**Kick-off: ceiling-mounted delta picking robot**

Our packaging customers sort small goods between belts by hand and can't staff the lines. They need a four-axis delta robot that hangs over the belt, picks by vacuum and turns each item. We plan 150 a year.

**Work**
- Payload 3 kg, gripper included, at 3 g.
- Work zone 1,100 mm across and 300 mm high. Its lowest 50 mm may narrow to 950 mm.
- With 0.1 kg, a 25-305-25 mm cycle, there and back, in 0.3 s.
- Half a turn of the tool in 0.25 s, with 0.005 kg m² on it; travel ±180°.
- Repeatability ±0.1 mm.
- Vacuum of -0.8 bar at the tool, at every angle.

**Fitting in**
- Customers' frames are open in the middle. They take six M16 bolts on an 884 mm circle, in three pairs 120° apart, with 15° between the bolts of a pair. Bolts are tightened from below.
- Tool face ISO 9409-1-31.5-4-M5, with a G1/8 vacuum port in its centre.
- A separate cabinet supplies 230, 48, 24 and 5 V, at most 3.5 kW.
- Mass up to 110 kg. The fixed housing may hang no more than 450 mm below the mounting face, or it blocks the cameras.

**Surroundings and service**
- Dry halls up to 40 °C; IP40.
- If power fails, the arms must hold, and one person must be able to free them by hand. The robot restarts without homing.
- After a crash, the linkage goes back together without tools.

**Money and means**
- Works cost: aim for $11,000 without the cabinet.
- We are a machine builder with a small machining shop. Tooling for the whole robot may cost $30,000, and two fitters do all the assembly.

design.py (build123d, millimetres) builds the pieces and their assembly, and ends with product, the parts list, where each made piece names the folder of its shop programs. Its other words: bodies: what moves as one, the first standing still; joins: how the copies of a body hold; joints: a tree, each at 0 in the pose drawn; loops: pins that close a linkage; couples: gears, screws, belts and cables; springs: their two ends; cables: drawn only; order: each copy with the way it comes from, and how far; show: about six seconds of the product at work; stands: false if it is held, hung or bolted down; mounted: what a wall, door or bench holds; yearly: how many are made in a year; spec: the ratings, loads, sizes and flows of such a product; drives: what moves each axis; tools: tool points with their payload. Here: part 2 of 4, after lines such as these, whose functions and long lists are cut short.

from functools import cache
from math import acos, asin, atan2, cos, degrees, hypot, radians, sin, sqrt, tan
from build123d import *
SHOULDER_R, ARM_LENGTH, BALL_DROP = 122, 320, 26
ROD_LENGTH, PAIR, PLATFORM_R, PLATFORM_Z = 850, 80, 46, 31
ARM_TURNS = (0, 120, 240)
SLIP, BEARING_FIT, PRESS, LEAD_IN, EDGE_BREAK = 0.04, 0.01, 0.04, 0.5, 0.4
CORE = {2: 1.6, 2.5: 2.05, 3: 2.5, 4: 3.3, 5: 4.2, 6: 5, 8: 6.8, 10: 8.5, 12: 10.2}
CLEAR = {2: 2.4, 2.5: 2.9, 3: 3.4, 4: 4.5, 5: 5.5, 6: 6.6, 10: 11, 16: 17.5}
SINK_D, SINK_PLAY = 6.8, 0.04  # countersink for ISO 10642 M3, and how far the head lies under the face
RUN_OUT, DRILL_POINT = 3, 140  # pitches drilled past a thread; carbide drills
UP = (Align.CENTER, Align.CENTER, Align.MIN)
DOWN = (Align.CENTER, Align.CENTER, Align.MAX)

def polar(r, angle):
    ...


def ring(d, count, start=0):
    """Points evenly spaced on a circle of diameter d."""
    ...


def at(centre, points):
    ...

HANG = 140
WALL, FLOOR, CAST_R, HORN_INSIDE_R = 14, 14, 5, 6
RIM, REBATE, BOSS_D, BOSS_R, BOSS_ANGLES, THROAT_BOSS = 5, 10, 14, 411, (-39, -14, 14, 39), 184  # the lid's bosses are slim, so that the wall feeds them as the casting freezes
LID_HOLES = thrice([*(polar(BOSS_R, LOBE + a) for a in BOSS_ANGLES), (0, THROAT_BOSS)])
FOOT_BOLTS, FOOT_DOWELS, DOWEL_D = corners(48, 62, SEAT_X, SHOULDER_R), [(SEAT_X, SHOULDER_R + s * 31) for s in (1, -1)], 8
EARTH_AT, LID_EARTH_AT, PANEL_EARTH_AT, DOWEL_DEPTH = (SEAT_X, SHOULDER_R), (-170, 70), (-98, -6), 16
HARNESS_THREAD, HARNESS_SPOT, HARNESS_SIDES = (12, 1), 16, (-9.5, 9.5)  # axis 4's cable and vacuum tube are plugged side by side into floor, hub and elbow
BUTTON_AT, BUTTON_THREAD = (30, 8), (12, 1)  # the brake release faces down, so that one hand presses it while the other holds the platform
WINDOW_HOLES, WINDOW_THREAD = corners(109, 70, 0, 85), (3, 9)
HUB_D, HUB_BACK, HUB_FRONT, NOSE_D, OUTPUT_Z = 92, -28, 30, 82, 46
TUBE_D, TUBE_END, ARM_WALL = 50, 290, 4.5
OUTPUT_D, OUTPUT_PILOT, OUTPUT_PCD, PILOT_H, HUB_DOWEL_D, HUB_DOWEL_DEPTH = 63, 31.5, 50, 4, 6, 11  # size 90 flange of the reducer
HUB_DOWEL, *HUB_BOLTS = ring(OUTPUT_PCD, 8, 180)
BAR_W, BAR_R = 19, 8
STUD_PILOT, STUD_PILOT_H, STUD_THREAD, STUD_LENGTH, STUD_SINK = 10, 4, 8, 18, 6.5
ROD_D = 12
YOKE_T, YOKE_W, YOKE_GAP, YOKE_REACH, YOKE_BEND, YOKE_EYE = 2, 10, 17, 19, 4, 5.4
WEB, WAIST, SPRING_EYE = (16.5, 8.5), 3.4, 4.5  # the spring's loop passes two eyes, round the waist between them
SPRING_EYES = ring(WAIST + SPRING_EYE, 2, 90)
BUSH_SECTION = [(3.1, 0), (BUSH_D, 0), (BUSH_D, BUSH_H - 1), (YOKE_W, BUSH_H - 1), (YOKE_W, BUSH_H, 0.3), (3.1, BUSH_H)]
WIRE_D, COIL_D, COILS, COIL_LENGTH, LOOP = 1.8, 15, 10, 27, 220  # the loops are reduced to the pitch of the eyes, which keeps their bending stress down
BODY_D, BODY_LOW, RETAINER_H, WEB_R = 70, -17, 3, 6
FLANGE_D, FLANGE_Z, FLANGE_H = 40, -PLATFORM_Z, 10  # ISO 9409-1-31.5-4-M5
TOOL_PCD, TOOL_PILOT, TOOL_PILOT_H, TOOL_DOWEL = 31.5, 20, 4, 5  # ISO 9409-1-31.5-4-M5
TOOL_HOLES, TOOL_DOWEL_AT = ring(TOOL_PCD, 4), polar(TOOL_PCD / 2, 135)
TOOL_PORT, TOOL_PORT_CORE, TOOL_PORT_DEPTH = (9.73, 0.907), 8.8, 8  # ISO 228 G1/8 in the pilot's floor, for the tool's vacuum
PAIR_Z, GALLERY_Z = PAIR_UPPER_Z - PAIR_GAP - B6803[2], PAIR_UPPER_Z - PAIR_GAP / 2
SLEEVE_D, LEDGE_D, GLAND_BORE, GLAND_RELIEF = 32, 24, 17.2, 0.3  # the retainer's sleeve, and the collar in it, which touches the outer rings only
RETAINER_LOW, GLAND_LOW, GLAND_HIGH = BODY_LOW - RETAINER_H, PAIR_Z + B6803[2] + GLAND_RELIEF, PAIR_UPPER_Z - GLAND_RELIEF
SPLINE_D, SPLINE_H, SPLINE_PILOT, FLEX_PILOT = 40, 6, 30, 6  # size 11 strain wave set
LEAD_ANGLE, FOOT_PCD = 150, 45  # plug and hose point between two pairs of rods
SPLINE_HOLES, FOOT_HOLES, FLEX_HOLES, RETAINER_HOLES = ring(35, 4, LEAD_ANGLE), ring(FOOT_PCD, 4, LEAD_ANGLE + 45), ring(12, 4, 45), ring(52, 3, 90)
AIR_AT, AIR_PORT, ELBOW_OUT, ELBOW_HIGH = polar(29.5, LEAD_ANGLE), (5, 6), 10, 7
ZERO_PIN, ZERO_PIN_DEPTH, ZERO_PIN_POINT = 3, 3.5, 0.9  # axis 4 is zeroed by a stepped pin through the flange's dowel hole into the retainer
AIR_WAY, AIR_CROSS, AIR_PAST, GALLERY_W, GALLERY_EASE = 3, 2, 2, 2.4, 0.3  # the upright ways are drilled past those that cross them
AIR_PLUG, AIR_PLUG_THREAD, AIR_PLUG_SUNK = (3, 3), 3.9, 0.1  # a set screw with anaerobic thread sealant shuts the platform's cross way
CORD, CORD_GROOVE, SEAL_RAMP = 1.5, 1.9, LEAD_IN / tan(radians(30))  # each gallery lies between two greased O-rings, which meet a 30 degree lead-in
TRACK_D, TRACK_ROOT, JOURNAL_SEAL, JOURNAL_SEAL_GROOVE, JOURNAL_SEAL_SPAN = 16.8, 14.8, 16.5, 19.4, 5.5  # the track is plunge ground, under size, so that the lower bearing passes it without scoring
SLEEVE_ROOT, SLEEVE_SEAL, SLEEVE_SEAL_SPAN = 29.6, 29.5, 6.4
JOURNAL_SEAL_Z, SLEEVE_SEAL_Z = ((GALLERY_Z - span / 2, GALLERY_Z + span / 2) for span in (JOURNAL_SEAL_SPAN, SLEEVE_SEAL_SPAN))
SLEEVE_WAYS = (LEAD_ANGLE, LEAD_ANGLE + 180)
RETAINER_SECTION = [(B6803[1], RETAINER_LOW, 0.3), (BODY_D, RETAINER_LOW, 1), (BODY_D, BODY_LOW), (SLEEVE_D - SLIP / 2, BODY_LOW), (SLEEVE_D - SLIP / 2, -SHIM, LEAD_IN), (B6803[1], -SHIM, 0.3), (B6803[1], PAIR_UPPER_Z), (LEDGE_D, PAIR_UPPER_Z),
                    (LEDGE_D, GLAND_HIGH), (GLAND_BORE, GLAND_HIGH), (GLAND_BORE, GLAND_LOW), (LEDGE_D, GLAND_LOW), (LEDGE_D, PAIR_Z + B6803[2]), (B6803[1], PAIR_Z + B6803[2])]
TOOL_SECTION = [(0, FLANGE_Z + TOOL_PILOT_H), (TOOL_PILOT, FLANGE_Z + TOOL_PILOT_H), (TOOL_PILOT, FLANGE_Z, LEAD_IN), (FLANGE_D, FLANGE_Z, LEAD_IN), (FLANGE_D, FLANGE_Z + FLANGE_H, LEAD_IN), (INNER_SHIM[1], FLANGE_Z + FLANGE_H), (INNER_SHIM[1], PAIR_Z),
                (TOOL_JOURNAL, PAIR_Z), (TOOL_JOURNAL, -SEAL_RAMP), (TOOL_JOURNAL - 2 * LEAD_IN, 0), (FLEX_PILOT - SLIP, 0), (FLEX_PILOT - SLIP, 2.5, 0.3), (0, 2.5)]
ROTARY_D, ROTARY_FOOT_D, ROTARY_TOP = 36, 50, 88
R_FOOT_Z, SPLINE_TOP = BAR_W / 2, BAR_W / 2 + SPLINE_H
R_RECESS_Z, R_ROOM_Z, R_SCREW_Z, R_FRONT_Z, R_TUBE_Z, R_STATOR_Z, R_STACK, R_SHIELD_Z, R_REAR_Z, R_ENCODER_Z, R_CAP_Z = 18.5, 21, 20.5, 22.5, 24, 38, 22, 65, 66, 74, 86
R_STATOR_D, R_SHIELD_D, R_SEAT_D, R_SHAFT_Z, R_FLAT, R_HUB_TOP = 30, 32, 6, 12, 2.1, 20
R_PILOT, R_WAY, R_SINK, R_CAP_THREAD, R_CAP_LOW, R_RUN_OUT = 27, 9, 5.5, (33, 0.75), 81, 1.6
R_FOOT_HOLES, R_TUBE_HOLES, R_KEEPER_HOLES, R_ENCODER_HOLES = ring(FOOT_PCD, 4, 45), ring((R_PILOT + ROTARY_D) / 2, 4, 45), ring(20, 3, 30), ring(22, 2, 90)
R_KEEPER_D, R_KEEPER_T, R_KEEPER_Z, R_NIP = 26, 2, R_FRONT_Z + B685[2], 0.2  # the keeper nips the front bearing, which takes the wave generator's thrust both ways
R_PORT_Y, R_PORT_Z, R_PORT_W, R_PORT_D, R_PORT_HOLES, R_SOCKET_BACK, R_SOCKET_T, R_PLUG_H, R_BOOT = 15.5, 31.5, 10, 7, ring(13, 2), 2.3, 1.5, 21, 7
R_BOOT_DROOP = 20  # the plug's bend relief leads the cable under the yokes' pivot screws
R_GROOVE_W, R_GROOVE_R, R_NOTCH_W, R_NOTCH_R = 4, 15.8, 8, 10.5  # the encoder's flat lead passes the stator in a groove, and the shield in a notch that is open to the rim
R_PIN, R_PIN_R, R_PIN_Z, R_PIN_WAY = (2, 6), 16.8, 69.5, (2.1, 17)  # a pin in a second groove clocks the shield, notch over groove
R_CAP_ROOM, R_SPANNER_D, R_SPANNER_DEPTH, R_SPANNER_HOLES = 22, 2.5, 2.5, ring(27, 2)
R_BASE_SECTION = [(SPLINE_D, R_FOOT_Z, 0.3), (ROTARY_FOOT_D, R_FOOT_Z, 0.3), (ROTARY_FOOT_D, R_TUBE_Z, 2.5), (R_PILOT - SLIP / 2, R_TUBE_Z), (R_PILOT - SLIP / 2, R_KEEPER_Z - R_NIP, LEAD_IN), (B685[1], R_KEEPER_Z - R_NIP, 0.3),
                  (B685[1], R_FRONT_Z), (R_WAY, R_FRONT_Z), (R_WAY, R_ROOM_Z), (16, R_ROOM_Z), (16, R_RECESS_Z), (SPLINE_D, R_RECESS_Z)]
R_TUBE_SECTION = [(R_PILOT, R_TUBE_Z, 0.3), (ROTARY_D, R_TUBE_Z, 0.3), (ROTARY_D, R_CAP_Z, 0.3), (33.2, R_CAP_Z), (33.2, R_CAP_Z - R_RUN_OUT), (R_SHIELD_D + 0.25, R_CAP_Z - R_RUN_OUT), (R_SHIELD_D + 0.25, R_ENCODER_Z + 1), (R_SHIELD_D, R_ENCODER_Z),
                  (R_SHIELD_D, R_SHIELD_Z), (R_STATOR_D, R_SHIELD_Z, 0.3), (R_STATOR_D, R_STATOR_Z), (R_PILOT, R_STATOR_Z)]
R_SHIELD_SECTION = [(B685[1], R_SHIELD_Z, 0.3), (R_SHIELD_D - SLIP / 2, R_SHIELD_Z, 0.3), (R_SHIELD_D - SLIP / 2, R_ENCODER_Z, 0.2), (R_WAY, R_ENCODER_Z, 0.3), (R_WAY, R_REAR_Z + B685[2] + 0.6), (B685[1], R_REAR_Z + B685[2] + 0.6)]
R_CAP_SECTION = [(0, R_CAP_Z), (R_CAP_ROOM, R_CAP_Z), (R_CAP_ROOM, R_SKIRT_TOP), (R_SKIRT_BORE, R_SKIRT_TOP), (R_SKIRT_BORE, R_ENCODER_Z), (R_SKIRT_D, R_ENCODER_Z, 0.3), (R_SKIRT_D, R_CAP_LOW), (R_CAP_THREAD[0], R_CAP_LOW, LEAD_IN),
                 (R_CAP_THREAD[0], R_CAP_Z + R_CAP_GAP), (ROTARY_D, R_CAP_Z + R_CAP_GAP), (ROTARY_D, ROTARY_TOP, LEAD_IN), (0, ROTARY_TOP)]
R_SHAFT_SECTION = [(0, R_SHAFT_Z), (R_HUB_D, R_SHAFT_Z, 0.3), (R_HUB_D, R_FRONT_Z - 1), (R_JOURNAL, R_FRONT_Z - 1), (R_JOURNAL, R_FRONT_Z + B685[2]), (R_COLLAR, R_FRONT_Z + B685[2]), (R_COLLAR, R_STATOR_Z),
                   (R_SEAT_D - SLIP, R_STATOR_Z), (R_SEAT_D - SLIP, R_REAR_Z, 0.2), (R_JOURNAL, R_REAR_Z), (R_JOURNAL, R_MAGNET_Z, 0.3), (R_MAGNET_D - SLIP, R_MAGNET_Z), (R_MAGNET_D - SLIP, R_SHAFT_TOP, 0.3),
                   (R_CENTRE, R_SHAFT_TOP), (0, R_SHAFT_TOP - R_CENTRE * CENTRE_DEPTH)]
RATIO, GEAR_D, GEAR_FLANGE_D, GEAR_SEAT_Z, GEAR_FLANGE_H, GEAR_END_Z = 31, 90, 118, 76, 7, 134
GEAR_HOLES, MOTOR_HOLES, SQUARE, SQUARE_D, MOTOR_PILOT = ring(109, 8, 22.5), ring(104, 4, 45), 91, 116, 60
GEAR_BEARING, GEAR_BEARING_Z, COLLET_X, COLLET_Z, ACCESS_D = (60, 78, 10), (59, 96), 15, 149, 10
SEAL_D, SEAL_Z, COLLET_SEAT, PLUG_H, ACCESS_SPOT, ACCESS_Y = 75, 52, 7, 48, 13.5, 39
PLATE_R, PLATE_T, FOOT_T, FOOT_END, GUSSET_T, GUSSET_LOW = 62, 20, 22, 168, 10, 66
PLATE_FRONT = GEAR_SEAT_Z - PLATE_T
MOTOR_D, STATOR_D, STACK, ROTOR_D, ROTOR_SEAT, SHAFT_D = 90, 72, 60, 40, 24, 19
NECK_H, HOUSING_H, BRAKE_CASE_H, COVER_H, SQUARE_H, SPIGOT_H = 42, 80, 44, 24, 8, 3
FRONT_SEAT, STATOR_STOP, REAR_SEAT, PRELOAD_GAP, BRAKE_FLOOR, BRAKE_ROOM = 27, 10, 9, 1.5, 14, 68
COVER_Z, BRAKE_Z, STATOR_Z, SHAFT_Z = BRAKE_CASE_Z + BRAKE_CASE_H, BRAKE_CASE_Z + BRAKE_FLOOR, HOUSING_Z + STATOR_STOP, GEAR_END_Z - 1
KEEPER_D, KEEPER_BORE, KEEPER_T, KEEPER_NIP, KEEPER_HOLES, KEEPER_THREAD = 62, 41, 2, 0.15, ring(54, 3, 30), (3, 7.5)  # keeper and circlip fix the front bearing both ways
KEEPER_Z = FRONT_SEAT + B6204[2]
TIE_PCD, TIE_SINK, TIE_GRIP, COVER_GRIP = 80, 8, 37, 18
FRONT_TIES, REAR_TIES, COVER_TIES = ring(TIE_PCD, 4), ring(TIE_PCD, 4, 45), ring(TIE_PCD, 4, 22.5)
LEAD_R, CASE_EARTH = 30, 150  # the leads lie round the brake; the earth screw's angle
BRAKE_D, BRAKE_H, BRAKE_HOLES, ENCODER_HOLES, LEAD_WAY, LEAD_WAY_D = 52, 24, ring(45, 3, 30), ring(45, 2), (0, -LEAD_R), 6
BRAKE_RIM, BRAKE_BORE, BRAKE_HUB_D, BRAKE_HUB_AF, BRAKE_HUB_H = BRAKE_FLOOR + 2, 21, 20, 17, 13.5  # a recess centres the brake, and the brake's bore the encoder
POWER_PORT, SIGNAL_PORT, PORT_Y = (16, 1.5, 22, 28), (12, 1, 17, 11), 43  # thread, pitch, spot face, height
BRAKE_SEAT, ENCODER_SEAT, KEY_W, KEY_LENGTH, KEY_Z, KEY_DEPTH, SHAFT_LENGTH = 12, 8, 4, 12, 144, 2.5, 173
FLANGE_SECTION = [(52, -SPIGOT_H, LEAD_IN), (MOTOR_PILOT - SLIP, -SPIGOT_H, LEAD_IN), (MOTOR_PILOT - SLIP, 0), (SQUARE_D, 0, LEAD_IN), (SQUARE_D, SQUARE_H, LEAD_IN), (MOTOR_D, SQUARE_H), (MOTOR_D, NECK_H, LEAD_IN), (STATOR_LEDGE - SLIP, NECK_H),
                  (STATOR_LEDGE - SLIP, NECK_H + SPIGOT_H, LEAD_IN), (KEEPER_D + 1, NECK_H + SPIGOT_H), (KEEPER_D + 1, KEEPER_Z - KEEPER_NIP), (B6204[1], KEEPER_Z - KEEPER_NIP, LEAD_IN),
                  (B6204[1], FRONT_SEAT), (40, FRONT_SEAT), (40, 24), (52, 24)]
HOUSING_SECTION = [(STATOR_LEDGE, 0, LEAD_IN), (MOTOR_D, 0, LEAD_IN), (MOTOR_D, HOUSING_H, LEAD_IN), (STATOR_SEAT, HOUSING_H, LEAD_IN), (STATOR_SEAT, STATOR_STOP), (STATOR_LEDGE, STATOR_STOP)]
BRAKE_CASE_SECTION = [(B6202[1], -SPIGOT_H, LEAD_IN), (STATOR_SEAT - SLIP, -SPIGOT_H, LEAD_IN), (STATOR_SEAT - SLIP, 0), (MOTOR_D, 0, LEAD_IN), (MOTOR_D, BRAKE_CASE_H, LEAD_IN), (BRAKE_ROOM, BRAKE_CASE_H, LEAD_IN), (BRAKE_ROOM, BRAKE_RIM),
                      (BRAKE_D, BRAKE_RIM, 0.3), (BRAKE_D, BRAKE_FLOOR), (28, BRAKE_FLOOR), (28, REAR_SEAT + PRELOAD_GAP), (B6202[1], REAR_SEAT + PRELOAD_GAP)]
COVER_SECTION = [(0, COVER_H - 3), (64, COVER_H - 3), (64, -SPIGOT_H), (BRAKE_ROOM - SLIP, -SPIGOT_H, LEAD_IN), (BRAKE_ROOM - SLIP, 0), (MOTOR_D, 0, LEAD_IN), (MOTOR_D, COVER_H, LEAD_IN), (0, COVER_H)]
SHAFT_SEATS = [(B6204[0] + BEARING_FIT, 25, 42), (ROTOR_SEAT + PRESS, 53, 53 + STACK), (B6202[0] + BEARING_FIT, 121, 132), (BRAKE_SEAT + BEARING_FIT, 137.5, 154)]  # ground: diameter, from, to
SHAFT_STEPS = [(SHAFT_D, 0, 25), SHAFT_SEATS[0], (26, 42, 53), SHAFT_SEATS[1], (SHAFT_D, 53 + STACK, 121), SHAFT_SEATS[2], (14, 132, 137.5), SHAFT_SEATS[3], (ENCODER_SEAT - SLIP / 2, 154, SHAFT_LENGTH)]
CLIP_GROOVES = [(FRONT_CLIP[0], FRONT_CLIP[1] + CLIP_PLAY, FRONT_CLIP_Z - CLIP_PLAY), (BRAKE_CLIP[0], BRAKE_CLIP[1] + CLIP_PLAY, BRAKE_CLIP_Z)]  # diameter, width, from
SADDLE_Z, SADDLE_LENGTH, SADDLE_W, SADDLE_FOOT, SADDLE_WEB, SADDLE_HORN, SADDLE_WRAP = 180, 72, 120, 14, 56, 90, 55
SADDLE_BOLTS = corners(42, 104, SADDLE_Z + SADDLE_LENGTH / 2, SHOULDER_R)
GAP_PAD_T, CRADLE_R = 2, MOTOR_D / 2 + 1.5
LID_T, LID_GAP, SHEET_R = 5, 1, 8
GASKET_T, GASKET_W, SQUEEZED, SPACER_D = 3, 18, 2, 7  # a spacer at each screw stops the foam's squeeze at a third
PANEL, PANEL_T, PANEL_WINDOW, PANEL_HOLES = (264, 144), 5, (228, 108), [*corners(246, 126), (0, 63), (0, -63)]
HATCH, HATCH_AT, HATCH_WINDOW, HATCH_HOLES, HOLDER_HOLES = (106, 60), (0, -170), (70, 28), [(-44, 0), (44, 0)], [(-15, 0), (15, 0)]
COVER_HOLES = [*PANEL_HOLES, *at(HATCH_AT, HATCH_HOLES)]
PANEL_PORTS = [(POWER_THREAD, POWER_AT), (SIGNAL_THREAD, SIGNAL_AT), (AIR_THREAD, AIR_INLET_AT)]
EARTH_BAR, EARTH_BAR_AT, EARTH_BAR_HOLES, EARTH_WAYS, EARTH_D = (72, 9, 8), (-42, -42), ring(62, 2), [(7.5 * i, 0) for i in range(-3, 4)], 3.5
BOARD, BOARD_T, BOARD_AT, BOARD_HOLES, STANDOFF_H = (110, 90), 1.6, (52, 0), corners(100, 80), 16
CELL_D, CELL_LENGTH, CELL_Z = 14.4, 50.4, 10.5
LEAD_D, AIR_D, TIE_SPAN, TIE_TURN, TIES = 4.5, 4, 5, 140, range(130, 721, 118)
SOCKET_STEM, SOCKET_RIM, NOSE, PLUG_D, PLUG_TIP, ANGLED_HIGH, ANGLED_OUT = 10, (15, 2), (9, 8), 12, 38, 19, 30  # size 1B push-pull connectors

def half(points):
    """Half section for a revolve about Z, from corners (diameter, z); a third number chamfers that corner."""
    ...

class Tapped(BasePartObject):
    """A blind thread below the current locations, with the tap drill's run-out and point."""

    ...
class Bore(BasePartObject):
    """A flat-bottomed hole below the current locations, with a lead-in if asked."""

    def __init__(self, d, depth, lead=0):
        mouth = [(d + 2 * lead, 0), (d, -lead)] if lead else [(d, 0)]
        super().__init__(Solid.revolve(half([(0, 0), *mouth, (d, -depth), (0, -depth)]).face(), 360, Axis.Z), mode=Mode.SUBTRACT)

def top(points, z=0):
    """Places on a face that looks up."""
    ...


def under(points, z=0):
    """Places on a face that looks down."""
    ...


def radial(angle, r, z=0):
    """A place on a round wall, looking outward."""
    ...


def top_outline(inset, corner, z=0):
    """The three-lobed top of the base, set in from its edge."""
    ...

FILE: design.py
def make_yoke():
    with BuildPart() as yoke:
        with BuildSketch():
            for grow, mode in ((YOKE_T, Mode.ADD), (0, Mode.SUBTRACT)):
                with Locations((YOKE_REACH + grow, 0)):
                    RectangleRounded(2 * YOKE_REACH, YOKE_GAP + 2 * grow, YOKE_BEND + grow, align=(Align.MAX, Align.CENTER), mode=mode)
        extrude(amount=YOKE_W / 2, both=True)
        with BuildSketch(Plane.XZ):
            with Locations((YOKE_REACH, 0)):
                SlotCenterToCenter(2 * YOKE_REACH, YOKE_W)
            Circle(YOKE_EYE / 2, mode=Mode.SUBTRACT)
        extrude(amount=YOKE_GAP, both=True, mode=Mode.INTERSECT)
        with BuildSketch(Plane.YZ.offset(YOKE_REACH)):
            SlotOverall(*WEB, rotation=90)
        extrude(amount=YOKE_T)
        with Locations([Plane.YZ.offset(YOKE_REACH + YOKE_T).location * p for p in top(SPRING_EYES)]):
            Bore(SPRING_EYE, YOKE_T)
    return yoke.part


def make_yoke_bush():
    with BuildPart() as bush:
        revolve(half(BUSH_SECTION), Axis.Z)
    return bush.part


def platform_plan():
    with BuildSketch() as plan:
        Circle(BODY_D / 2)
        with PolarLocations(0, 3):
            Rectangle(TUBE_D, PLATFORM_R + BAR_W / 2, align=(Align.CENTER, Align.MIN))
        fillet([v for v in plan.vertices() if abs(Vector(v).length - BODY_D / 2) < 0.01 and v.Y], WEB_R)
    return plan.sketch


def make_platform():
    with BuildPart() as platform:
        extrude(platform_plan(), amount=BAR_W / 2, both=True)
        fillet([e for e in platform.edges() if abs(e.length - TUBE_D) < 0.01], BAR_R)
        with Locations((0, 0, BODY_LOW)):
            Cylinder(BODY_D / 2, -BODY_LOW, align=UP)
        with Locations(under([(0, 0)], BODY_LOW)):
            Bore(SLEEVE_D, -BODY_LOW)
            Cone(SLEEVE_D / 2, SLEEVE_D / 2 + LEAD_IN, SEAL_RAMP, align=DOWN, mode=Mode.SUBTRACT)
        with Locations(top([(0, 0)], BAR_W / 2)):
            Bore(SPLINE_PILOT, BAR_W / 2, 0.3)
        with Locations(top([*SPLINE_HOLES, *FOOT_HOLES], BAR_W / 2)):
            Tapped(2.5, 7)
        with Locations(under(RETAINER_HOLES, BODY_LOW)):
            Tapped(3, 8)
        with Locations(top([AIR_AT], BAR_W / 2)):
            Tapped(*AIR_PORT)
            Bore(AIR_WAY, BAR_W / 2 - GALLERY_Z + AIR_PAST)
        with Locations(radial(LEAD_ANGLE, BODY_D / 2, GALLERY_Z)):
            Bore(AIR_PLUG[0], AIR_PLUG_THREAD)
            Bore(CORE[AIR_PLUG[0]], BODY_D / 2)
        with Locations([Rot(0, 0, a) * Pos(0, PLATFORM_R) * radial(side, TUBE_D / 2) for a in ARM_TURNS for side in (0, 180)]):
            Bore(STUD_PILOT, STUD_SINK, 0.3)
            Bore(STUD_THREAD, TUBE_D / 2 + 1)
    return platform.part


def groove_section(mouth, root, width, z, ease=0):
    """A turned groove between two diameters, centred on z; ease chamfers the edges of one in a shaft."""
    flank = [(mouth, width / 2 + ease), *([(mouth - 2 * ease, width / 2)] if ease else []), (root, width / 2)]
    return half([*((d, z - side) for d, side in flank), *((d, z + side) for d, side in reversed(flank))])


def make_bearing_retainer():
    with BuildPart() as retainer:
        revolve(half(RETAINER_SECTION), Axis.Z)
        for z in JOURNAL_SEAL_Z:
            revolve(groove_section(GLAND_BORE, JOURNAL_SEAL_GROOVE, CORD_GROOVE, z), Axis.Z, mode=Mode.SUBTRACT)
        for z in SLEEVE_SEAL_Z:
            revolve(groove_section(SLEEVE_D, SLEEVE_ROOT, CORD_GROOVE, z), Axis.Z, mode=Mode.SUBTRACT)
        revolve(groove_section(SLEEVE_D, SLEEVE_ROOT, GALLERY_W, GALLERY_Z), Axis.Z, mode=Mode.SUBTRACT)
        with Locations([radial(a, SLEEVE_ROOT / 2, GALLERY_Z) for a in SLEEVE_WAYS]):
            Bore(AIR_CROSS, SLEEVE_ROOT / 2)
        with Locations(under(RETAINER_HOLES, RETAINER_LOW)):
            CounterSinkHole(CLEAR[3] / 2, SINK_D / 2, RETAINER_H, 90)
        with Locations(under([TOOL_DOWEL_AT], RETAINER_LOW)):
            Bore(ZERO_PIN, ZERO_PIN_DEPTH)
        with Locations(top([TOOL_DOWEL_AT], RETAINER_LOW + ZERO_PIN_DEPTH)):
            Cone(ZERO_PIN / 2, 0, ZERO_PIN_POINT, align=UP, mode=Mode.SUBTRACT)
    return retainer.part


def make_tool_flange():
    with BuildPart() as flange:
        revolve(half(TOOL_SECTION), Axis.Z)
        revolve(groove_section(GLAND_BORE, TRACK_D, GLAND_HIGH - GLAND_LOW, GALLERY_Z), Axis.Z, mode=Mode.SUBTRACT)
        revolve(groove_section(TRACK_D, TRACK_ROOT, GALLERY_W, GALLERY_Z, GALLERY_EASE), Axis.Z, mode=Mode.SUBTRACT)
        with Locations(under([(0, 0)], FLANGE_Z + TOOL_PILOT_H)):
            Bore(TOOL_PORT[0], TOOL_PORT_DEPTH)
            Bore(TOOL_PORT_CORE, TOOL_PORT_DEPTH + RUN_OUT * TOOL_PORT[1])
            Bore(AIR_WAY, GALLERY_Z + AIR_PAST - FLANGE_Z - TOOL_PILOT_H)
        with Locations(radial(0, TRACK_ROOT / 2, GALLERY_Z)):
            Bore(AIR_CROSS, TRACK_ROOT)
        with Locations(under(TOOL_HOLES, FLANGE_Z)):
            Bore(5, FLANGE_H)
        with Locations(under([TOOL_DOWEL_AT], FLANGE_Z)):
            Bore(TOOL_DOWEL, FLANGE_H)
        with Locations(top(FLEX_HOLES)):
            Tapped(3, 6.5)
    return flange.part


def make_rotary_base():
    with BuildPart() as base:
        revolve(half(R_BASE_SECTION), Axis.Z)
        with Locations(top(R_FOOT_HOLES, R_TUBE_Z)):
            Bore(R_SINK, R_TUBE_Z - R_SCREW_Z)
            Bore(CLEAR[2.5], R_TUBE_Z - R_FOOT_Z)
        with Locations(top(R_TUBE_HOLES, R_TUBE_Z)):
            Bore(CLEAR[2], R_TUBE_Z - R_RECESS_Z)
        with Locations(top(R_KEEPER_HOLES, R_KEEPER_Z - R_NIP)):
            Tapped(2, 5)
    return base.part


def keeper_blank():
    with BuildSketch() as disc:
        Circle(R_KEEPER_D / 2)
    return holed(disc.sketch, holes=[(R_WAY, [(0, 0)]), (CLEAR[2], R_KEEPER_HOLES)])


def make_bearing_keeper():
    with BuildPart() as keeper:
        extrude(keeper_blank(), amount=R_KEEPER_T)
    return keeper.part


def port_place():
    """The flat on the rotary tube that carries its socket, with x level."""
    return Plane((0, R_PORT_Y, R_PORT_Z), x_dir=(1, 0, 0), z_dir=(0, 1, 0)).location


def make_rotary_tube():
    with BuildPart() as tube:
        revolve(half(R_TUBE_SECTION), Axis.Z)
        with Locations(top([(0, 0)], R_CAP_Z)):
            Bore(R_CAP_THREAD[0], R_CAP_Z + 1 - R_CAP_LOW)
        with Locations(under(R_TUBE_HOLES, R_TUBE_Z)):
            Tapped(2, 5.5)
        Box(R_GROOVE_R, R_GROOVE_W, R_CAP_Z, align=(Align.MIN, Align.CENTER, Align.MIN), mode=Mode.SUBTRACT)
        Box(R_PIN_WAY[1], R_PIN_WAY[0], R_CAP_Z, align=(Align.MAX, Align.CENTER, Align.MIN), mode=Mode.SUBTRACT)
        with Locations(port_place()):
            Box(ROTARY_D, R_PORT_W, ROTARY_D / 2, align=UP, mode=Mode.SUBTRACT)
            Bore(R_PORT_D, R_PORT_Y)
            with Locations(R_PORT_HOLES):
                Bore(2, R_PORT_Y)
    return tube.part


def make_rotary_shield():
    with BuildPart() as shield:
        revolve(half(R_SHIELD_SECTION), Axis.Z)
        with Locations(top(R_ENCODER_HOLES, R_ENCODER_Z)):
            Tapped(2, 5)
        with Locations((R_NOTCH_R, 0, R_SHIELD_Z)):
            Box(R_SHIELD_D / 2, R_NOTCH_W, R_ENCODER_Z - R_SHIELD_Z, align=(Align.MIN, Align.CENTER, Align.MIN), mode=Mode.SUBTRACT)
        with Locations(radial(180, R_PIN_R, R_PIN_Z)):
            Bore(*R_PIN)
    return shield.part


def make_rotary_cap():
    with BuildPart() as cap:
        revolve(half(R_CAP_SECTION), Axis.Z)
        with Locations(top(R_SPANNER_HOLES, ROTARY_TOP)):  # for a pin spanner
            Bore(R_SPANNER_D, R_SPANNER_DEPTH)
    return cap.part


def make_rotary_shaft():
    with BuildPart() as shaft:
        revolve(half(R_SHAFT_SECTION), Axis.Z)
        with Locations((R_FLAT, 0, R_SHAFT_Z)):
            Box(2, 6, R_HUB_TOP + 0.5 - R_SHAFT_Z, align=(Align.MIN, Align.CENTER, Align.MIN), mode=Mode.SUBTRACT)
        with Locations(under([(0, 0)], R_SHAFT_Z)):
            Tapped(2.5, 5.5)
    return shaft.part


@cache
def bracket_casting(stock=0):
    """Plate, foot and two gussets; stock lies on the reducer's seat and on the foot"""
    front, foot = PLATE_FRONT, HANG - FOOT_T
    with BuildPart() as pocket:
        with BuildSketch(Plane.XY.offset(GEAR_SEAT_Z + stock)):
            with Locations((0, foot)):
                RectangleRounded(2 * (PLATE_R - GUSSET_T - 4), HANG, 2 * CAST_R, align=(Align.CENTER, Align.MAX))
        extrude(amount=FOOT_END - GEAR_SEAT_Z, taper=-1)
        fillet(pocket.faces().sort_by(Axis.Z)[0].edges(), CAST_R)
    with BuildPart() as bracket:
        with BuildSketch(Plane.XY.offset(front)):
            Circle(PLATE_R)
            Rectangle(2 * PLATE_R, HANG + stock + 2, align=(Align.CENTER, Align.MIN))
        extrude(amount=FOOT_END - front, taper=1)
        with BuildSketch(Plane.YZ):
            Polygon((-2 * PLATE_R, GEAR_SEAT_Z + stock), (GUSSET_LOW, GEAR_SEAT_Z + stock), (foot + 2, FOOT_END + 1), (-2 * PLATE_R, FOOT_END + 1), align=None)
        extrude(amount=PLATE_R, both=True, mode=Mode.SUBTRACT)
        add(pocket.part, mode=Mode.SUBTRACT)
    return bracket.part


def foot_places(points):
    """Places on the bracket's foot, from points in the base's plan."""
    return [Pos(y - SHOULDER_R, HANG, x) * Rot(-90, 0, 0) for x, y in points]

def make_drive_bracket():
    with BuildPart() as bracket:
        add(bracket_casting(2))
        split(bisect_by=Plane.XZ.offset(-HANG))
        with Locations(top([(0, 0)], GEAR_SEAT_Z + 3)):
            Bore(GEAR_FLANGE_D + 8, 3)
        with Locations(top([(0, 0)], GEAR_SEAT_Z)):
            Bore(GEAR_D, PLATE_T, LEAD_IN)
        with Locations(top(GEAR_HOLES, GEAR_SEAT_Z)):
            Bore(5, PLATE_T)
        with Locations(foot_places(FOOT_BOLTS)):
            Bore(10, FOOT_T + 3)
        with Locations(foot_places(FOOT_DOWELS)):
            Bore(DOWEL_D, DOWEL_DEPTH, LEAD_IN)
        with Locations(under(WINDOW_HOLES, PLATE_FRONT)):
            Tapped(*WINDOW_THREAD)
    return bracket.part


def saddle_profile(stock=0):
    """A foot, a web and two horns round the cradle; stock lies on the foot."""
    horn, foot = CRADLE_R * cos(radians(SADDLE_WRAP)) - 2, HANG - SADDLE_FOOT
    side = [(SADDLE_HORN / 2, horn), (SADDLE_HORN / 2, MOTOR_D / 2), (SADDLE_WEB / 2, HANG / 2), (SADDLE_WEB / 2, foot), (SADDLE_W / 2, foot), (SADDLE_W / 2, HANG + stock)]
    with BuildSketch(Plane.XY.offset(SADDLE_Z)) as profile:
        Polygon(*side, *((-x, y) for x, y in reversed(side)), align=None)
        Circle(CRADLE_R, mode=Mode.SUBTRACT)
        fillet([v for v in profile.vertices() if horn + 1 < v.Y < foot + 1 and abs(v.X) < SADDLE_W / 2 - 1], 2 * CAST_R)
        fillet([v for v in profile.vertices() if v.Y < horn + 1 or (v.Y < foot + 1 and abs(v.X) > SADDLE_W / 2 - 1)], 1)
    return profile.sketch


def make_motor_saddle():
    with BuildPart() as saddle:
        extrude(saddle_profile(), amount=SADDLE_LENGTH)
        with Locations(foot_places(SADDLE_BOLTS)):
            Bore(CLEAR[6], SADDLE_FOOT)
    return saddle.part


def make_motor_flange():
    with BuildPart() as flange:
        revolve(half(FLANGE_SECTION), Axis.Z)
        Box(SQUARE, SQUARE, 3 * NECK_H, mode=Mode.INTERSECT)
        with Locations(under(MOTOR_HOLES)):
            Bore(CLEAR[5], SQUARE_H)
        with Locations(under(FRONT_TIES)):
            Bore(TIE_SINK, NECK_H - TIE_GRIP)
            Bore(CLEAR[4], NECK_H)
        with Locations(Pos(COLLET_X, 0) * radial(90, MOTOR_D / 2, COLLET_Z - GEAR_END_Z)):
            Bore(ACCESS_SPOT, MOTOR_D / 2 - ACCESS_Y)
            Bore(ACCESS_D, 30)
        with Locations(top(KEEPER_HOLES, KEEPER_Z - KEEPER_NIP)):
            Tapped(*KEEPER_THREAD)
    return flange.part


def motor_keeper_blank():
    with BuildSketch() as disc:
        Circle(KEEPER_D / 2)
    return holed(disc.sketch, holes=[(KEEPER_BORE, [(0, 0)]), (CLEAR[3], KEEPER_HOLES)])


def make_motor_keeper():
    with BuildPart() as keeper:
        extrude(motor_keeper_blank(), amount=KEEPER_T)
    return keeper.part


def make_motor_housing():
    with BuildPart() as housing:
        revolve(half(HOUSING_SECTION), Axis.Z)
        with Locations(under(FRONT_TIES), top(REAR_TIES, HOUSING_H)):
            Tapped(4, 10)
    return housing.part


def make_brake_housing():
    thread, _, spot, z = POWER_PORT
    with BuildPart() as case:
        revolve(half(BRAKE_CASE_SECTION), Axis.Z)
        with Locations(top(REAR_TIES, BRAKE_CASE_H)):
            Bore(TIE_SINK, BRAKE_CASE_H - TIE_GRIP)
            Bore(CLEAR[4], BRAKE_CASE_H)
        with Locations(top(COVER_TIES, BRAKE_CASE_H)):
            Tapped(4, 9)
        with Locations(top(BRAKE_HOLES, BRAKE_FLOOR), top([polar(LEAD_R, CASE_EARTH)], BRAKE_RIM)):
            Tapped(3, 7)
        with Locations(top([LEAD_WAY], BRAKE_RIM)):
            Bore(LEAD_WAY_D, BRAKE_RIM + SPIGOT_H)
        with Locations(radial(90, MOTOR_D / 2, z)):
            Bore(spot, MOTOR_D / 2 - PORT_Y)
            Bore(thread, 14)
    return case.part


def make_encoder_cover():
    thread, _, spot, z = SIGNAL_PORT
    with BuildPart() as cover:
        revolve(half(COVER_SECTION), Axis.Z)
        with Locations(top(COVER_TIES, COVER_H)):
            Bore(TIE_SINK, COVER_H - COVER_GRIP)
            Bore(CLEAR[4], COVER_H)
        with Locations(radial(90, MOTOR_D / 2, z)):
            Bore(spot, MOTOR_D / 2 - PORT_Y)
            Bore(thread, 15)
    return cover.part


def shaft_section(stock=0):
    """The motor shaft's steps, each with a lead-in; stock is left on the seats that are ground."""
    points, collar = [(0, 0)], max(SHAFT_STEPS)
    for step in SHAFT_STEPS:
        d, low, high = step[0] + 2 * stock * (step in SHAFT_SEATS), step[1], step[2]
        points += [(d, low, 0.3) if low <= collar[1] else (d, low), (d, high, 0.3) if low >= collar[1] else (d, high)]
    return half([*points, (0, SHAFT_LENGTH)])


def make_motor_shaft():
    with BuildPart() as shaft:
        revolve(shaft_section(), Axis.Z)
        with BuildSketch(Plane.YZ.offset(BRAKE_SEAT / 2 - KEY_DEPTH)):  # DIN 6885 keyway
            with Locations((0, KEY_Z)):
                SlotOverall(KEY_LENGTH, KEY_W, rotation=90)
        extrude(amount=KEY_W, mode=Mode.SUBTRACT)
        for d, width, z in CLIP_GROOVES:
            add(make_ring(d, ROTOR_SEAT, width, z), mode=Mode.SUBTRACT)
        with Locations(top([(0, 0)], SHAFT_LENGTH)):
            Tapped(3, 8.5)
    return shaft.part


def holed(outline, windows=(), holes=()):
    """A flat blank: an outline, less windows (size, centre) and round holes (diameter, centres)."""
    with BuildSketch() as blank:
        add(outline)
        for size, centre in windows:
            with Locations(centre):
                RectangleRounded(*size, SHEET_R, mode=Mode.SUBTRACT)
        for d, centres in holes:
            with Locations(centres):
                Circle(d / 2, mode=Mode.SUBTRACT)
    return blank.sketch


def plate(size):
    with BuildSketch() as outline:
        RectangleRounded(*size, SHEET_R)
    return outline.sketch


def lid_blank():
    return holed(top_outline(RIM + LID_GAP, SHEET_R), [(PANEL_WINDOW, (0, 0)), (HATCH_WINDOW, HATCH_AT)], [(CLEAR[4], LID_HOLES)])


def make_lid():
    with BuildPart() as lid:
        extrude(lid_blank(), amount=LID_T)
        with Locations(top([*COVER_HOLES, LID_EARTH_AT], LID_T)):
            Bore(4, LID_T)
    return lid.part


def make_lid_gasket():
    with BuildPart() as gasket:
        extrude(holed(top_outline(RIM + LID_GAP, SHEET_R), holes=[(SPACER_D + 1, LID_HOLES)]), amount=GASKET_T)
        extrude(top_outline(RIM + LID_GAP + GASKET_W, SHEET_R), amount=GASKET_T, mode=Mode.SUBTRACT)
    return gasket.part


def panel_blank():
    return holed(plate(PANEL), holes=[(CLEAR[4], PANEL_HOLES)])


def make_connector_plate():
    with BuildPart() as panel:
        extrude(panel_blank(), amount=PANEL_T)
        for d, centres in (*((d, [centre]) for (d, _), centre in PANEL_PORTS), (3, at(BOARD_AT, BOARD_HOLES)), (4, [PANEL_EARTH_AT, *at(EARTH_BAR_AT, EARTH_BAR_HOLES)])):
            with Locations(top(centres, PANEL_T)):
                Bore(d, PANEL_T)
    return panel.part


def make_plate_gasket():
    with BuildPart() as gasket:
        extrude(holed(plate(PANEL), [(PANEL_WINDOW, (0, 0))], [(SPACER_D + 1, PANEL_HOLES)]), amount=GASKET_T)
    return gasket.part


def hatch_blank():
    return holed(plate(HATCH), holes=[(CLEAR[4], HATCH_HOLES)])


def make_battery_hatch():
    with BuildPart() as hatch:
        extrude(hatch_blank(), amount=PANEL_T)
        with Locations(top(HOLDER_HOLES, PANEL_T)):
            Bore(3, PANEL_T)
    return hatch.part


def make_hatch_gasket():
    with BuildPart() as gasket:
        extrude(holed(plate(HATCH), [(HATCH_WINDOW, (0, 0))], [(SPACER_D + 1, HATCH_HOLES)]), amount=GASKET_T)
    return gasket.part


def make_distribution_board():
    with BuildPart() as board:
        Box(*BOARD, BOARD_T, align=UP)
        with Locations(top(BOARD_HOLES, BOARD_T)):
            Bore(3.2, BOARD_T)
    return board.part


# Bought parts, to their catalogue sizes
CAP_HEADS = {2: (3.8, 1.5), 2.5: (4.5, 2), 3: (5.5, 2.5), 4: (7, 3), 5: (8.5, 4), 6: (10, 5), 10: (16, 8)}  # ISO 4762: head, key
WASHERS = {6: (6.4, 12, 1.6), 10: (10.5, 20, 2)}  # ISO 7089: bore, outside, thickness; each comes captive on its screw
DIAMOND_FLANK = 30  # of a diamond pin's flats, from the line through its lands


def key_socket(across, z):
    with BuildSketch(Plane.XY.offset(z)) as socket:
        RegularPolygon(across / 2, 6, major_radius=False)
    return socket.sketch


def make_screw(standard, d, length):
    head, key = CAP_HEADS[d]
    if standard == "ISO7380":
        high, key = 0.55 * d, key - 0.5
        crown = [(d, 0), (1.9 * d, 0), (1.9 * d, 0.15 * high), (1.55 * d, 0.65 * high), (0.9 * d, high)]
    elif standard == "ISO10642":
        high, key = 0, key - 0.5
        crown = [(d, -0.62 * d), (2.24 * d, 0)]
    else:
        high = d
        crown = [(d, 0), (head, 0), (head, high, d / 10)]
    with BuildPart() as screw:
        revolve(half([(0, -length), (d, -length, d / 10), *crown, (0, high)]), Axis.Z)
        extrude(key_socket(key, high), amount=-0.45 * d, mode=Mode.SUBTRACT)
    return screw.part


def make_round(section):
    with BuildPart() as part:
        revolve(half(section), Axis.Z)
    return part.part


def make_ring(bore, outside, width, z=0):
    return make_round([(bore, z), (outside, z), (outside, z + width), (bore, z + width)])


def make_dowel(d, length):
    return make_round([(0, 0), (d, 0, d / 10), (d, length, d / 10), (0, length)])


def make_set_screw(d, length):
    with BuildPart() as screw:
        revolve(half([(0, -length), (d, -length, 0.12 * d), (d, 0), (0, 0)]), Axis.Z)
        extrude(key_socket(d / 2, 0), amount=-0.4 * length, mode=Mode.SUBTRACT)
    return screw.part


def make_o_ring(bore):
    """Drawn free."""
    with BuildPart() as seal:
        Torus((bore + CORD) / 2, CORD / 2)
    return seal.part


def make_diamond_pin(d, length, sunk, land):
    """A locating pin whose round shank is bonded in; four flats leave its head two lands, toward +y and -y."""
    shank, ground = sunk - LEAD_IN, d - SLIP / 2
    tip = sqrt(ground**2 - land**2) / 2 + land / 2 / tan(radians(DIAMOND_FLANK))
    waist = tip * tan(radians(DIAMOND_FLANK))
    with BuildPart() as pin:
        add(make_dowel(ground, length))
        with BuildSketch(Plane.XY.offset(shank)):
            Circle(d)
            Polygon((waist, 0), (0, tip), (-waist, 0), (0, -tip), align=None, mode=Mode.SUBTRACT)
        extrude(amount=length - shank, mode=Mode.SUBTRACT)
    return pin.part


def raceway(size, gap):
    """The groove that the balls run in, as corners of a section."""
    bore, outside, width = size
    land, deep = bore + 0.32 * (outside - bore) + gap, 0.1 * (outside - bore)
    return [(land, 0.25 * width + gap), (land - deep, 0.4 * width + gap), (land - deep, 0.6 * width - gap), (land, 0.75 * width - gap)]


def make_inner_ring(size):
    (bore, _, width), groove = size, raceway(size, 0)
    return make_round([(bore, width), (bore, 0), (groove[0][0], 0), *groove, (groove[0][0], width)])


def make_outer_ring(size):
    """The outer ring with the balls and seals."""
    (bore, outside, width), balls = size, raceway(size, 0.04)
    land, seal = outside - 0.25 * (outside - bore), balls[0][0]
    return make_round([(seal, width - 0.3), (land, width - 0.3), (land, width), (outside, width), (outside, 0), (land, 0), (land, 0.3), (seal, 0.3), *balls])


def make_reducer_housing():
    seat, (front, rear), width = GEAR_BEARING[1], GEAR_BEARING_Z, GEAR_BEARING[2]
    flange, square = GEAR_SEAT_Z + GEAR_FLANGE_H, GEAR_END_Z - 10
    with BuildPart() as housing:
        revolve(half([(SEAL_D, SEAL_Z), (GEAR_D - SLIP, SEAL_Z, 1), (GEAR_D - SLIP, GEAR_SEAT_Z), (GEAR_FLANGE_D, GEAR_SEAT_Z), (GEAR_FLANGE_D, flange, LEAD_IN), (GEAR_D, flange), (GEAR_D, square), (SQUARE_D, square), (SQUARE_D, GEAR_END_Z),
                      (MOTOR_PILOT, GEAR_END_Z, LEAD_IN), (MOTOR_PILOT, GEAR_END_Z - 3.5), (30, GEAR_END_Z - 3.5), (30, square), (seat, square), (seat, rear), (73, rear), (73, front + width), (seat, front + width), (seat, front), (SEAL_D, front)]), Axis.Z)
        with BuildSketch(Plane.XY.offset(square)):
            Rectangle(2 * SQUARE, 2 * SQUARE)
            Rectangle(SQUARE, SQUARE, mode=Mode.SUBTRACT)
        extrude(amount=10, mode=Mode.SUBTRACT)
        with Locations(top(GEAR_HOLES, flange)):
            Bore(CLEAR[5], GEAR_FLANGE_H)
        with Locations(top(MOTOR_HOLES, GEAR_END_Z)):
            Bore(5, 10)
    return housing.part


def make_reducer_carrier():
    journal, (front, rear), width = GEAR_BEARING[0], GEAR_BEARING_Z, GEAR_BEARING[2]
    with BuildPart() as carrier:
        revolve(half([(0, OUTPUT_Z + 6), (OUTPUT_PILOT, OUTPUT_Z + 6), (OUTPUT_PILOT, OUTPUT_Z, LEAD_IN), (OUTPUT_D, OUTPUT_Z, LEAD_IN), (OUTPUT_D, front), (journal, front), (journal, front + width + 1), (71, front + width + 1),
                      (71, rear - 1), (journal, rear - 1), (journal, rear + width + 8), (14, rear + width + 8), (14, front + width), (0, front + width)]), Axis.Z)
        with Locations(under(HUB_BOLTS, OUTPUT_Z)):
            Bore(6, 14)
        with Locations(under([HUB_DOWEL], OUTPUT_Z)):
            Bore(HUB_DOWEL_D, 8)
    return carrier.part


def make_reducer_sun():
    """Sun gear and collet in one; the screw across the slit closes it on the motor's shaft."""
    with BuildPart() as sun:
        revolve(half([(0, 98), (12, 98), (12, 123.9), (29.9, 123.9), (29.9, COLLET_Z - 8), (44, COLLET_Z - 8), (44, COLLET_Z + 7), (SHAFT_D, COLLET_Z + 7, LEAD_IN), (SHAFT_D, SHAFT_Z - 1), (0, SHAFT_Z - 1)]), Axis.Z)
        with Locations((15, 0, COLLET_Z - 12)):
            Box(30, 1.5, 20, align=UP, mode=Mode.SUBTRACT)
        with Locations(Pos(COLLET_X, 0) * radial(90, 25, COLLET_Z)):
            Bore(9, 25 - COLLET_SEAT)
            Bore(CLEAR[5], 25)
            Bore(5, 50)
    return sun.part


def make_lip_seal():
    """Drawn free: the lip is smaller than its journal, and the rim larger than its bore."""
    return make_round([(OUTPUT_D - 1, 4), (OUTPUT_D + 3, 0), (SEAL_D + 0.4, 0), (SEAL_D + 0.4, 6.5), (SEAL_D - 3, 6.5), (SEAL_D - 3, 2), (OUTPUT_D + 4, 2), (OUTPUT_D + 2, 5.5)])


def make_stator(outside, bore, stack, ends):
    """A laminated stack with its potted end turns."""
    turns = 0.9 * outside - 1
    return make_round([(bore + 2, -ends, 1), (turns, -ends, 1), (turns, 0), (outside, 0), (outside, stack), (turns, stack), (turns, stack + ends, 1), (bore + 2, stack + ends, 1), (bore + 2, stack), (bore, stack), (bore, 0), (bore + 2, 0)])


def make_brake():
    with BuildPart() as brake:
        revolve(half([(BRAKE_BORE, 0), (BRAKE_D - SLIP / 2, 0), (BRAKE_D - SLIP / 2, BRAKE_H, LEAD_IN), (BRAKE_BORE, BRAKE_H, 0.3), (BRAKE_BORE, 7), (40, 7), (40, 3), (BRAKE_BORE, 3)]), Axis.Z)
        with Locations(top(BRAKE_HOLES, BRAKE_H)):
            Bore(6, 4)
            Bore(CLEAR[3], BRAKE_H)
        with Locations(top(ENCODER_HOLES, BRAKE_H)):
            Bore(3, 7)
    return brake.part


def brake_square(z, play=0):
    with BuildSketch(Plane.XY.offset(z)) as square:
        Circle(BRAKE_HUB_D / 2 + play)
        Rectangle(BRAKE_HUB_AF + play, BRAKE_HUB_AF + play, rotation=45, mode=Mode.INTERSECT)
    return square.sketch


def make_brake_hub():
    with BuildPart() as hub:
        extrude(brake_square(0.5), amount=BRAKE_HUB_H)
        Cylinder(BRAKE_SEAT / 2, BRAKE_H, align=UP, mode=Mode.SUBTRACT)
        Box(BRAKE_SEAT / 2 + 1.8, KEY_W, BRAKE_H, align=(Align.MIN, Align.CENTER, Align.MIN), mode=Mode.SUBTRACT)
    return hub.part


def make_brake_disc():
    """It slides on the square hub, and so finds its own place between armature and plate."""
    with BuildPart() as disc:
        with Locations((0, 0, 3.1)):
            Cylinder(39 / 2, 3.8, align=UP)
        extrude(brake_square(0, 0.1), amount=BRAKE_H, mode=Mode.SUBTRACT)
    return disc.part


def make_key():
    with BuildPart() as key:
        with BuildSketch(Plane.YZ):
            SlotOverall(KEY_LENGTH, KEY_W, rotation=90)
        extrude(amount=KEY_W)
    return key.part


def make_circlip(groove, thick, width, lug):
    """DIN 471, as it sits in its groove."""
    with BuildPart() as clip:
        with BuildSketch():
            Circle(groove / 2 + lug)
            Rectangle(groove, 2.5 * lug, align=(Align.MIN, Align.CENTER), mode=Mode.INTERSECT)
            with Locations((-width / 4, 0)):
                Circle(groove / 2 + 0.75 * width)
            Circle(groove / 2, mode=Mode.SUBTRACT)
            Rectangle(groove, lug / 2, align=(Align.MIN, Align.CENTER), mode=Mode.SUBTRACT)
            with Locations([(groove / 2 + 0.4 * lug, side * 0.75 * lug) for side in (1, -1)]):
                Circle(lug / 4, mode=Mode.SUBTRACT)
        extrude(amount=thick)
    return clip.part


def make_gap_pad():
    """Drawn free, as it lies in the cradle; the motor squeezes it by a quarter."""
    with BuildPart() as pad:
        with BuildSketch(Plane.YZ):
            with Locations((CRADLE_R, 0)):
                Rectangle(GAP_PAD_T, SADDLE_LENGTH, align=(Align.MAX, Align.MIN))
        revolve(axis=Axis.Z, revolution_arc=SADDLE_WRAP)
        mirror(about=Plane.YZ)
    return pad.part


def make_encoder():
    with BuildPart() as encoder:
        revolve(half([(16, -2), (BRAKE_BORE - SLIP / 2, -2, 0.3), (BRAKE_BORE - SLIP / 2, 0), (BRAKE_D, 0), (BRAKE_D, 2), (36, 2), (36, 20, 1), (7, 20), (7, 18.5), (16, 18.5), (16, 8), (30, 8), (30, 4), (16, 4)]), Axis.Z)
        with Locations(top(ENCODER_HOLES, 2)):
            Bore(CLEAR[3], 2)
    return encoder.part


def make_encoder_disc():
    end = SHAFT_Z + SHAFT_LENGTH - BRAKE_Z - BRAKE_H
    return make_round([(ENCODER_SEAT, 1), (14.8, 1), (14.8, 5.5), (28, 5.5), (28, 6.5), (14.8, 6.5), (14.8, end + 3), (CLEAR[3], end + 3), (CLEAR[3], end), (ENCODER_SEAT, end)])


def make_motor_socket(thread, spot):
    """A keyed circular socket with a threaded stem; its plug goes on the barrel."""
    with BuildPart() as socket:
        revolve(half([(0, -8), (thread, -8, LEAD_IN), (thread, 0), (spot - 1, 0), (spot - 1, 5, LEAD_IN), (thread, 5), (thread, 17, LEAD_IN), (0, 17)]), Axis.Z)
        with Locations((thread / 2, 0, 7)):
            Box(2, 2, 10, align=UP, mode=Mode.SUBTRACT)
    return socket.part


def make_motor_plug(thread, spot, cable):
    """The nut at its tail closes a gland on the cable's sheath."""
    with BuildPart() as plug:
        revolve(half([(0, 17), (thread, 17), (thread, 7), (spot - 1, 7, LEAD_IN), (spot - 1, 22, LEAD_IN), (spot - 3, 22), (spot - 3, PLUG_H, 1), (cable, PLUG_H), (cable, PLUG_H - 12), (0, PLUG_H - 12)]), Axis.Z)
        extrude(key_socket(spot - 2, PLUG_H - 10), amount=7)
        with Locations(top([(0, 0)], PLUG_H)):
            Bore(cable, 12)
        with Locations((thread / 2, 0, 8)):
            Box(1.8, 1.8, 9, align=UP)
    return plug.part


def plug_nose(play=0):
    """The keyed nose of a push-pull plug, from the socket's rim inward."""
    with BuildSketch(Plane.XY.offset(SOCKET_RIM[1])) as nose:
        Circle(NOSE[0] / 2 + play)
        Rectangle(NOSE[0] / 2 + 0.6 + play, 1.2 + 2 * play, align=(Align.MIN, Align.CENTER))
    return nose.sketch


def make_harness_socket():
    (d, _), (rim, high) = HARNESS_THREAD, SOCKET_RIM
    with BuildPart() as socket:
        revolve(half([(0, -SOCKET_STEM), (d, -SOCKET_STEM, LEAD_IN), (d, 0), (rim, 0), (rim, high, 0.3), (0, high)]), Axis.Z)
        Box(rim - 1, rim, 3 * SOCKET_STEM, mode=Mode.INTERSECT)
        extrude(plug_nose(SLIP), amount=-NOSE[1], mode=Mode.SUBTRACT)
    return socket.part


def plug_tail(start, tip):
    """Shell, collet nut and bend relief."""
    return [(0, start), (PLUG_D, start), (PLUG_D, tip - 15, LEAD_IN), (PLUG_D - 2, tip - 15), (LEAD_D + 2, tip), (0, tip)]


def make_harness_plug():
    with BuildPart() as plug:
        revolve(half(plug_tail(SOCKET_RIM[1], PLUG_TIP)), Axis.Z)
        extrude(plug_nose(), amount=-NOSE[1])
    return plug.part


def make_angled_plug():
    """The cable leaves along +x."""
    with BuildPart() as plug:
        with Locations((0, 0, SOCKET_RIM[1])):
            Cylinder(PLUG_D / 2, ANGLED_HIGH - SOCKET_RIM[1], align=UP)
        with Locations((0, 0, ANGLED_HIGH)):
            Box(PLUG_D + 1, PLUG_D + 1, PLUG_D + 1)
        with Locations(radial(0, 0, ANGLED_HIGH)):
            add(make_round(plug_tail(0, ANGLED_OUT)))
        extrude(plug_nose(), amount=-NOSE[1])
    return plug.part


def make_blanking_plug():
    (d, _), (rim, high) = HARNESS_THREAD, SOCKET_RIM
    with BuildPart() as plug:
        revolve(half([(0, -6), (d, -6, LEAD_IN), (d, 0), (rim, 0), (rim, high, LEAD_IN), (0, high)]), Axis.Z)
        extrude(key_socket(6, high), amount=-5, mode=Mode.SUBTRACT)
    return plug.part


def shroud():
    with BuildSketch() as outline:
        Trapezoid(8.5, 5, 80)
        fillet(outline.vertices(), 1)
    return outline.sketch


def make_rotary_socket():
    """A flanged socket with a keyed shroud."""
    with BuildPart() as socket:
        with BuildSketch():
            RectangleRounded(17, R_PORT_W - 1, 2)
            with Locations(R_PORT_HOLES):
                Circle(CLEAR[2] / 2, mode=Mode.SUBTRACT)
        extrude(amount=R_SOCKET_T)
        Cylinder(R_PORT_D / 2 - 0.1, R_SOCKET_BACK, align=DOWN)
        extrude(shroud(), amount=8)
    return socket.part


def boot_tip():
    """The mouth of the rotary plug's bend relief, with z along the cable."""
    return Pos(0, 0, R_PLUG_H - R_BOOT) * Rot(-R_BOOT_DROOP, 0, 0) * Pos(0, 0, R_BOOT)


def make_rotary_plug():
    with BuildPart() as plug:
        with BuildSketch(Plane.XY.offset(R_PLUG_H - R_BOOT)):
            RectangleRounded(11, 7.5, 2)
        extrude(amount=4 + R_BOOT - R_PLUG_H)
        with BuildSketch(Plane.XY.offset(R_PLUG_H - R_BOOT)):
            Circle(3.5)
        with BuildSketch(Plane(boot_tip())):
            Circle(LEAD_D / 2 + 0.5)
        loft()
        extrude(shroud(), amount=8, mode=Mode.SUBTRACT)
    return plug.part


def make_panel_connector(d, pins):
    with BuildPart() as connector:
        revolve(half([(0, -16), (d - 6, -16), (d - 6, -9), (d, -9, LEAD_IN), (d, 0), (d + 1, 0), (d + 1, 26, LEAD_IN), (d - 4, 26), (d - 4, 12), (0, 12)]), Axis.Z)
        extrude(key_socket(d + 4, 0), amount=6)
        with Locations(top([*ring(d - 10, pins - pins // 3), *ring(d / 2 - 5, pins // 3)], 12)):
            Cylinder(d / 32, 8, align=UP)
        with Locations((d / 2 - 2, 0, 12)):
            Box(2, 2, 13, align=UP)
    return connector.part


def make_air_fitting(thread, stem, body, high):
    return make_round([(2.5, -stem), (thread, -stem, 0.4), (thread, 0), (body, 0), (body, high - 3), (body - 2, high - 3), (body - 2, high - 1), (body, high - 1), (body, high), (AIR_D, high), (AIR_D, 2), (2.5, 2)])


def make_air_elbow(thread, stem, body, high, out):
    """A swivel elbow on a threaded stem; the tube leaves along +x."""
    with BuildPart() as elbow:
        revolve(half([(0, -stem), (thread, -stem, 0.4), (thread, 0), (body, 0), (body, high + 5, LEAD_IN), (0, high + 5)]), Axis.Z)
        with Locations(radial(0, out, high)):
            Cylinder(3.8, out, align=DOWN)
            Bore(AIR_D, out)
        with Locations(under([(0, 0)], -stem)):
            Bore(2.5, high + stem + 1)
    return elbow.part


def make_release_button():
    with BuildPart() as button:
        revolve(half([(0, -14), (10, -14), (10, -8), (BUTTON_THREAD[0], -8, LEAD_IN), (BUTTON_THREAD[0], 0), (18, 0), (18, 6, LEAD_IN), (14, 6), (14, 2), (12, 2), (12, 5, LEAD_IN), (0, 5)]), Axis.Z)
        with Locations((2.5, 0, -14), (-2.5, 0, -14)):
            Box(0.6, 2.8, 5, align=DOWN)
    return button.part


def make_standoff():
    with BuildPart() as standoff:
        extrude(key_socket(5.5, 0), amount=STANDOFF_H)
        Cylinder(1.5, PANEL_T, align=DOWN)
        with Locations((0, 0, STANDOFF_H)):
            Bore(3, 7)
    return standoff.part


def make_battery_holder():
    with BuildPart() as holder:
        Box(57, 17, 13, align=UP)
        with Locations((0, 0, CELL_Z)):
            Cylinder(CELL_D / 2, CELL_LENGTH, rotation=(0, 90, 0), mode=Mode.SUBTRACT)
            Box(CELL_LENGTH, CELL_D - 0.7, 10, align=UP, mode=Mode.SUBTRACT)
        with Locations(top(HOLDER_HOLES, 13)):
            Bore(6.2, 11.5)
            Bore(CLEAR[3], 13)
    return holder.part


def make_cell():
    return make_round([(0, 0), (CELL_D, 0, 0.4), (CELL_D, CELL_LENGTH - 1.2, 0.4), (5, CELL_LENGTH - 1.2), (5, CELL_LENGTH), (0, CELL_LENGTH)])


def lug_tip(d):
    """Where the lead leaves a ring terminal for a screw of that size."""
    return -2 * d - 0.5, 0, 10


def make_earth_lug(d):
    x, _, high = lug_tip(d)
    with BuildPart() as lug:
        Cylinder(d + 0.5, 1, align=UP)
        with Locations((x / 2, 0, 0)):
            Box(-x, d, 1, align=UP)
        with Locations((x, 0, 0)):
            Box(1, d, high, align=UP)
        Cylinder(d / 2 + 0.15, 1, align=UP, mode=Mode.SUBTRACT)
    return lug.part


def make_earth_bar():
    """A brass bar with a way and a clamping screw for each conductor."""
    high = EARTH_BAR[2]
    with BuildPart() as bar:
        Box(*EARTH_BAR, align=UP)
        with Locations(top(EARTH_WAYS, high)):
            Cylinder(2.75, 3, align=UP)
        with Locations(top(EARTH_WAYS, high / 2)):
            Cylinder(EARTH_D / 2, EARTH_BAR[1], rotation=(90, 0, 0), mode=Mode.SUBTRACT)
        with Locations(top(EARTH_BAR_HOLES, high)):
            Bore(CLEAR[4], high)
    return bar.part


def make_grommet(hole, length, ways=()):
    """A push-in grommet as fitted, with a way (diameter, place) for each lead that it grips; without any, a blanking plug."""
    with BuildPart() as grommet:
        revolve(half([(0, 1.2), (0, -length), (hole + 0.2, -length, 0.3), (hole + 0.2, 0), (hole + 3, 0), (hole + 3, 1.2, 0.5)]), Axis.Z)
        for d, place in ways:
            with Locations(top([place], 1.2)):
                Bore(d, length + 1.2)
    return grommet.part


def make_spring():
    """Ten coils with a reduced loop at each end, as fitted; the axis is z."""
    mean, loop = (COIL_D - WIRE_D) / 2, (WAIST + SPRING_EYE) / 2
    hook = PAIR / 2 - YOKE_REACH - sqrt((loop - WIRE_D / 2) ** 2 - (WAIST / 2) ** 2)
    high = COIL_LENGTH * (1 - 0.5 / COILS)
    with BuildPart() as spring:
        with BuildLine() as wire:
            coil = Helix(COIL_LENGTH / COILS, high, mean, center=(0, 0, -high / 2), mode=Mode.PRIVATE).rotate(Axis.Z, 90)
            add(coil)
            for end, way in ((0, -1), (1, 1)):
                leg = Vector(loop, 0, way * hook)
                Spline(coil @ end, leg, tangents=((coil % end) * way, (0, 0, way)))
                ThreePointArc(leg, (-loop, 0, way * hook), (loop * cos(radians(LOOP)), 0, way * (hook + loop * sin(radians(LOOP)))))
        path = wire.wire()
        with BuildSketch(Plane(path @ 0, z_dir=path % 0)):
            Circle(WIRE_D / 2)
        sweep(path=path)
    return spring.part


def make_cable_tie():
    with BuildPart() as tie:
        with BuildSketch():
            with Locations((TIE_SPAN / 2, 0)):
                SlotCenterToCenter(TIE_SPAN, ROD_D + 1.6)
                with Locations((0, ROD_D / 2 + 1.5)):
                    Rectangle(4, 3)
                SlotCenterToCenter(TIE_SPAN, ROD_D, mode=Mode.SUBTRACT)
        extrude(amount=1.8, both=True)
    return tie.part


def make_circular_spline():
    with BuildPart() as spline:
        revolve(half([(27.8, -2), (SPLINE_PILOT - SLIP / 2, -2), (SPLINE_PILOT - SLIP / 2, 0), (SPLINE_D - SLIP / 2, 0), (SPLINE_D - SLIP / 2, SPLINE_H), (27.8, SPLINE_H)]), Axis.Z)
        with Locations(top(SPLINE_HOLES, SPLINE_H)):
            Bore(CLEAR[2.5], SPLINE_H)
    return spline.part


def make_flexspline():
    with BuildPart() as cup:
        revolve(half([(FLEX_PILOT, 0), (22.5, 0), (22.5, 2), (27.6, 2), (27.6, SPLINE_TOP - 0.3), (26.4, SPLINE_TOP - 0.3), (26.4, 3), (FLEX_PILOT, 3)]), Axis.Z)
        with Locations(top(FLEX_HOLES, 3)):
            Bore(CLEAR[3], 3)
    return cup.part
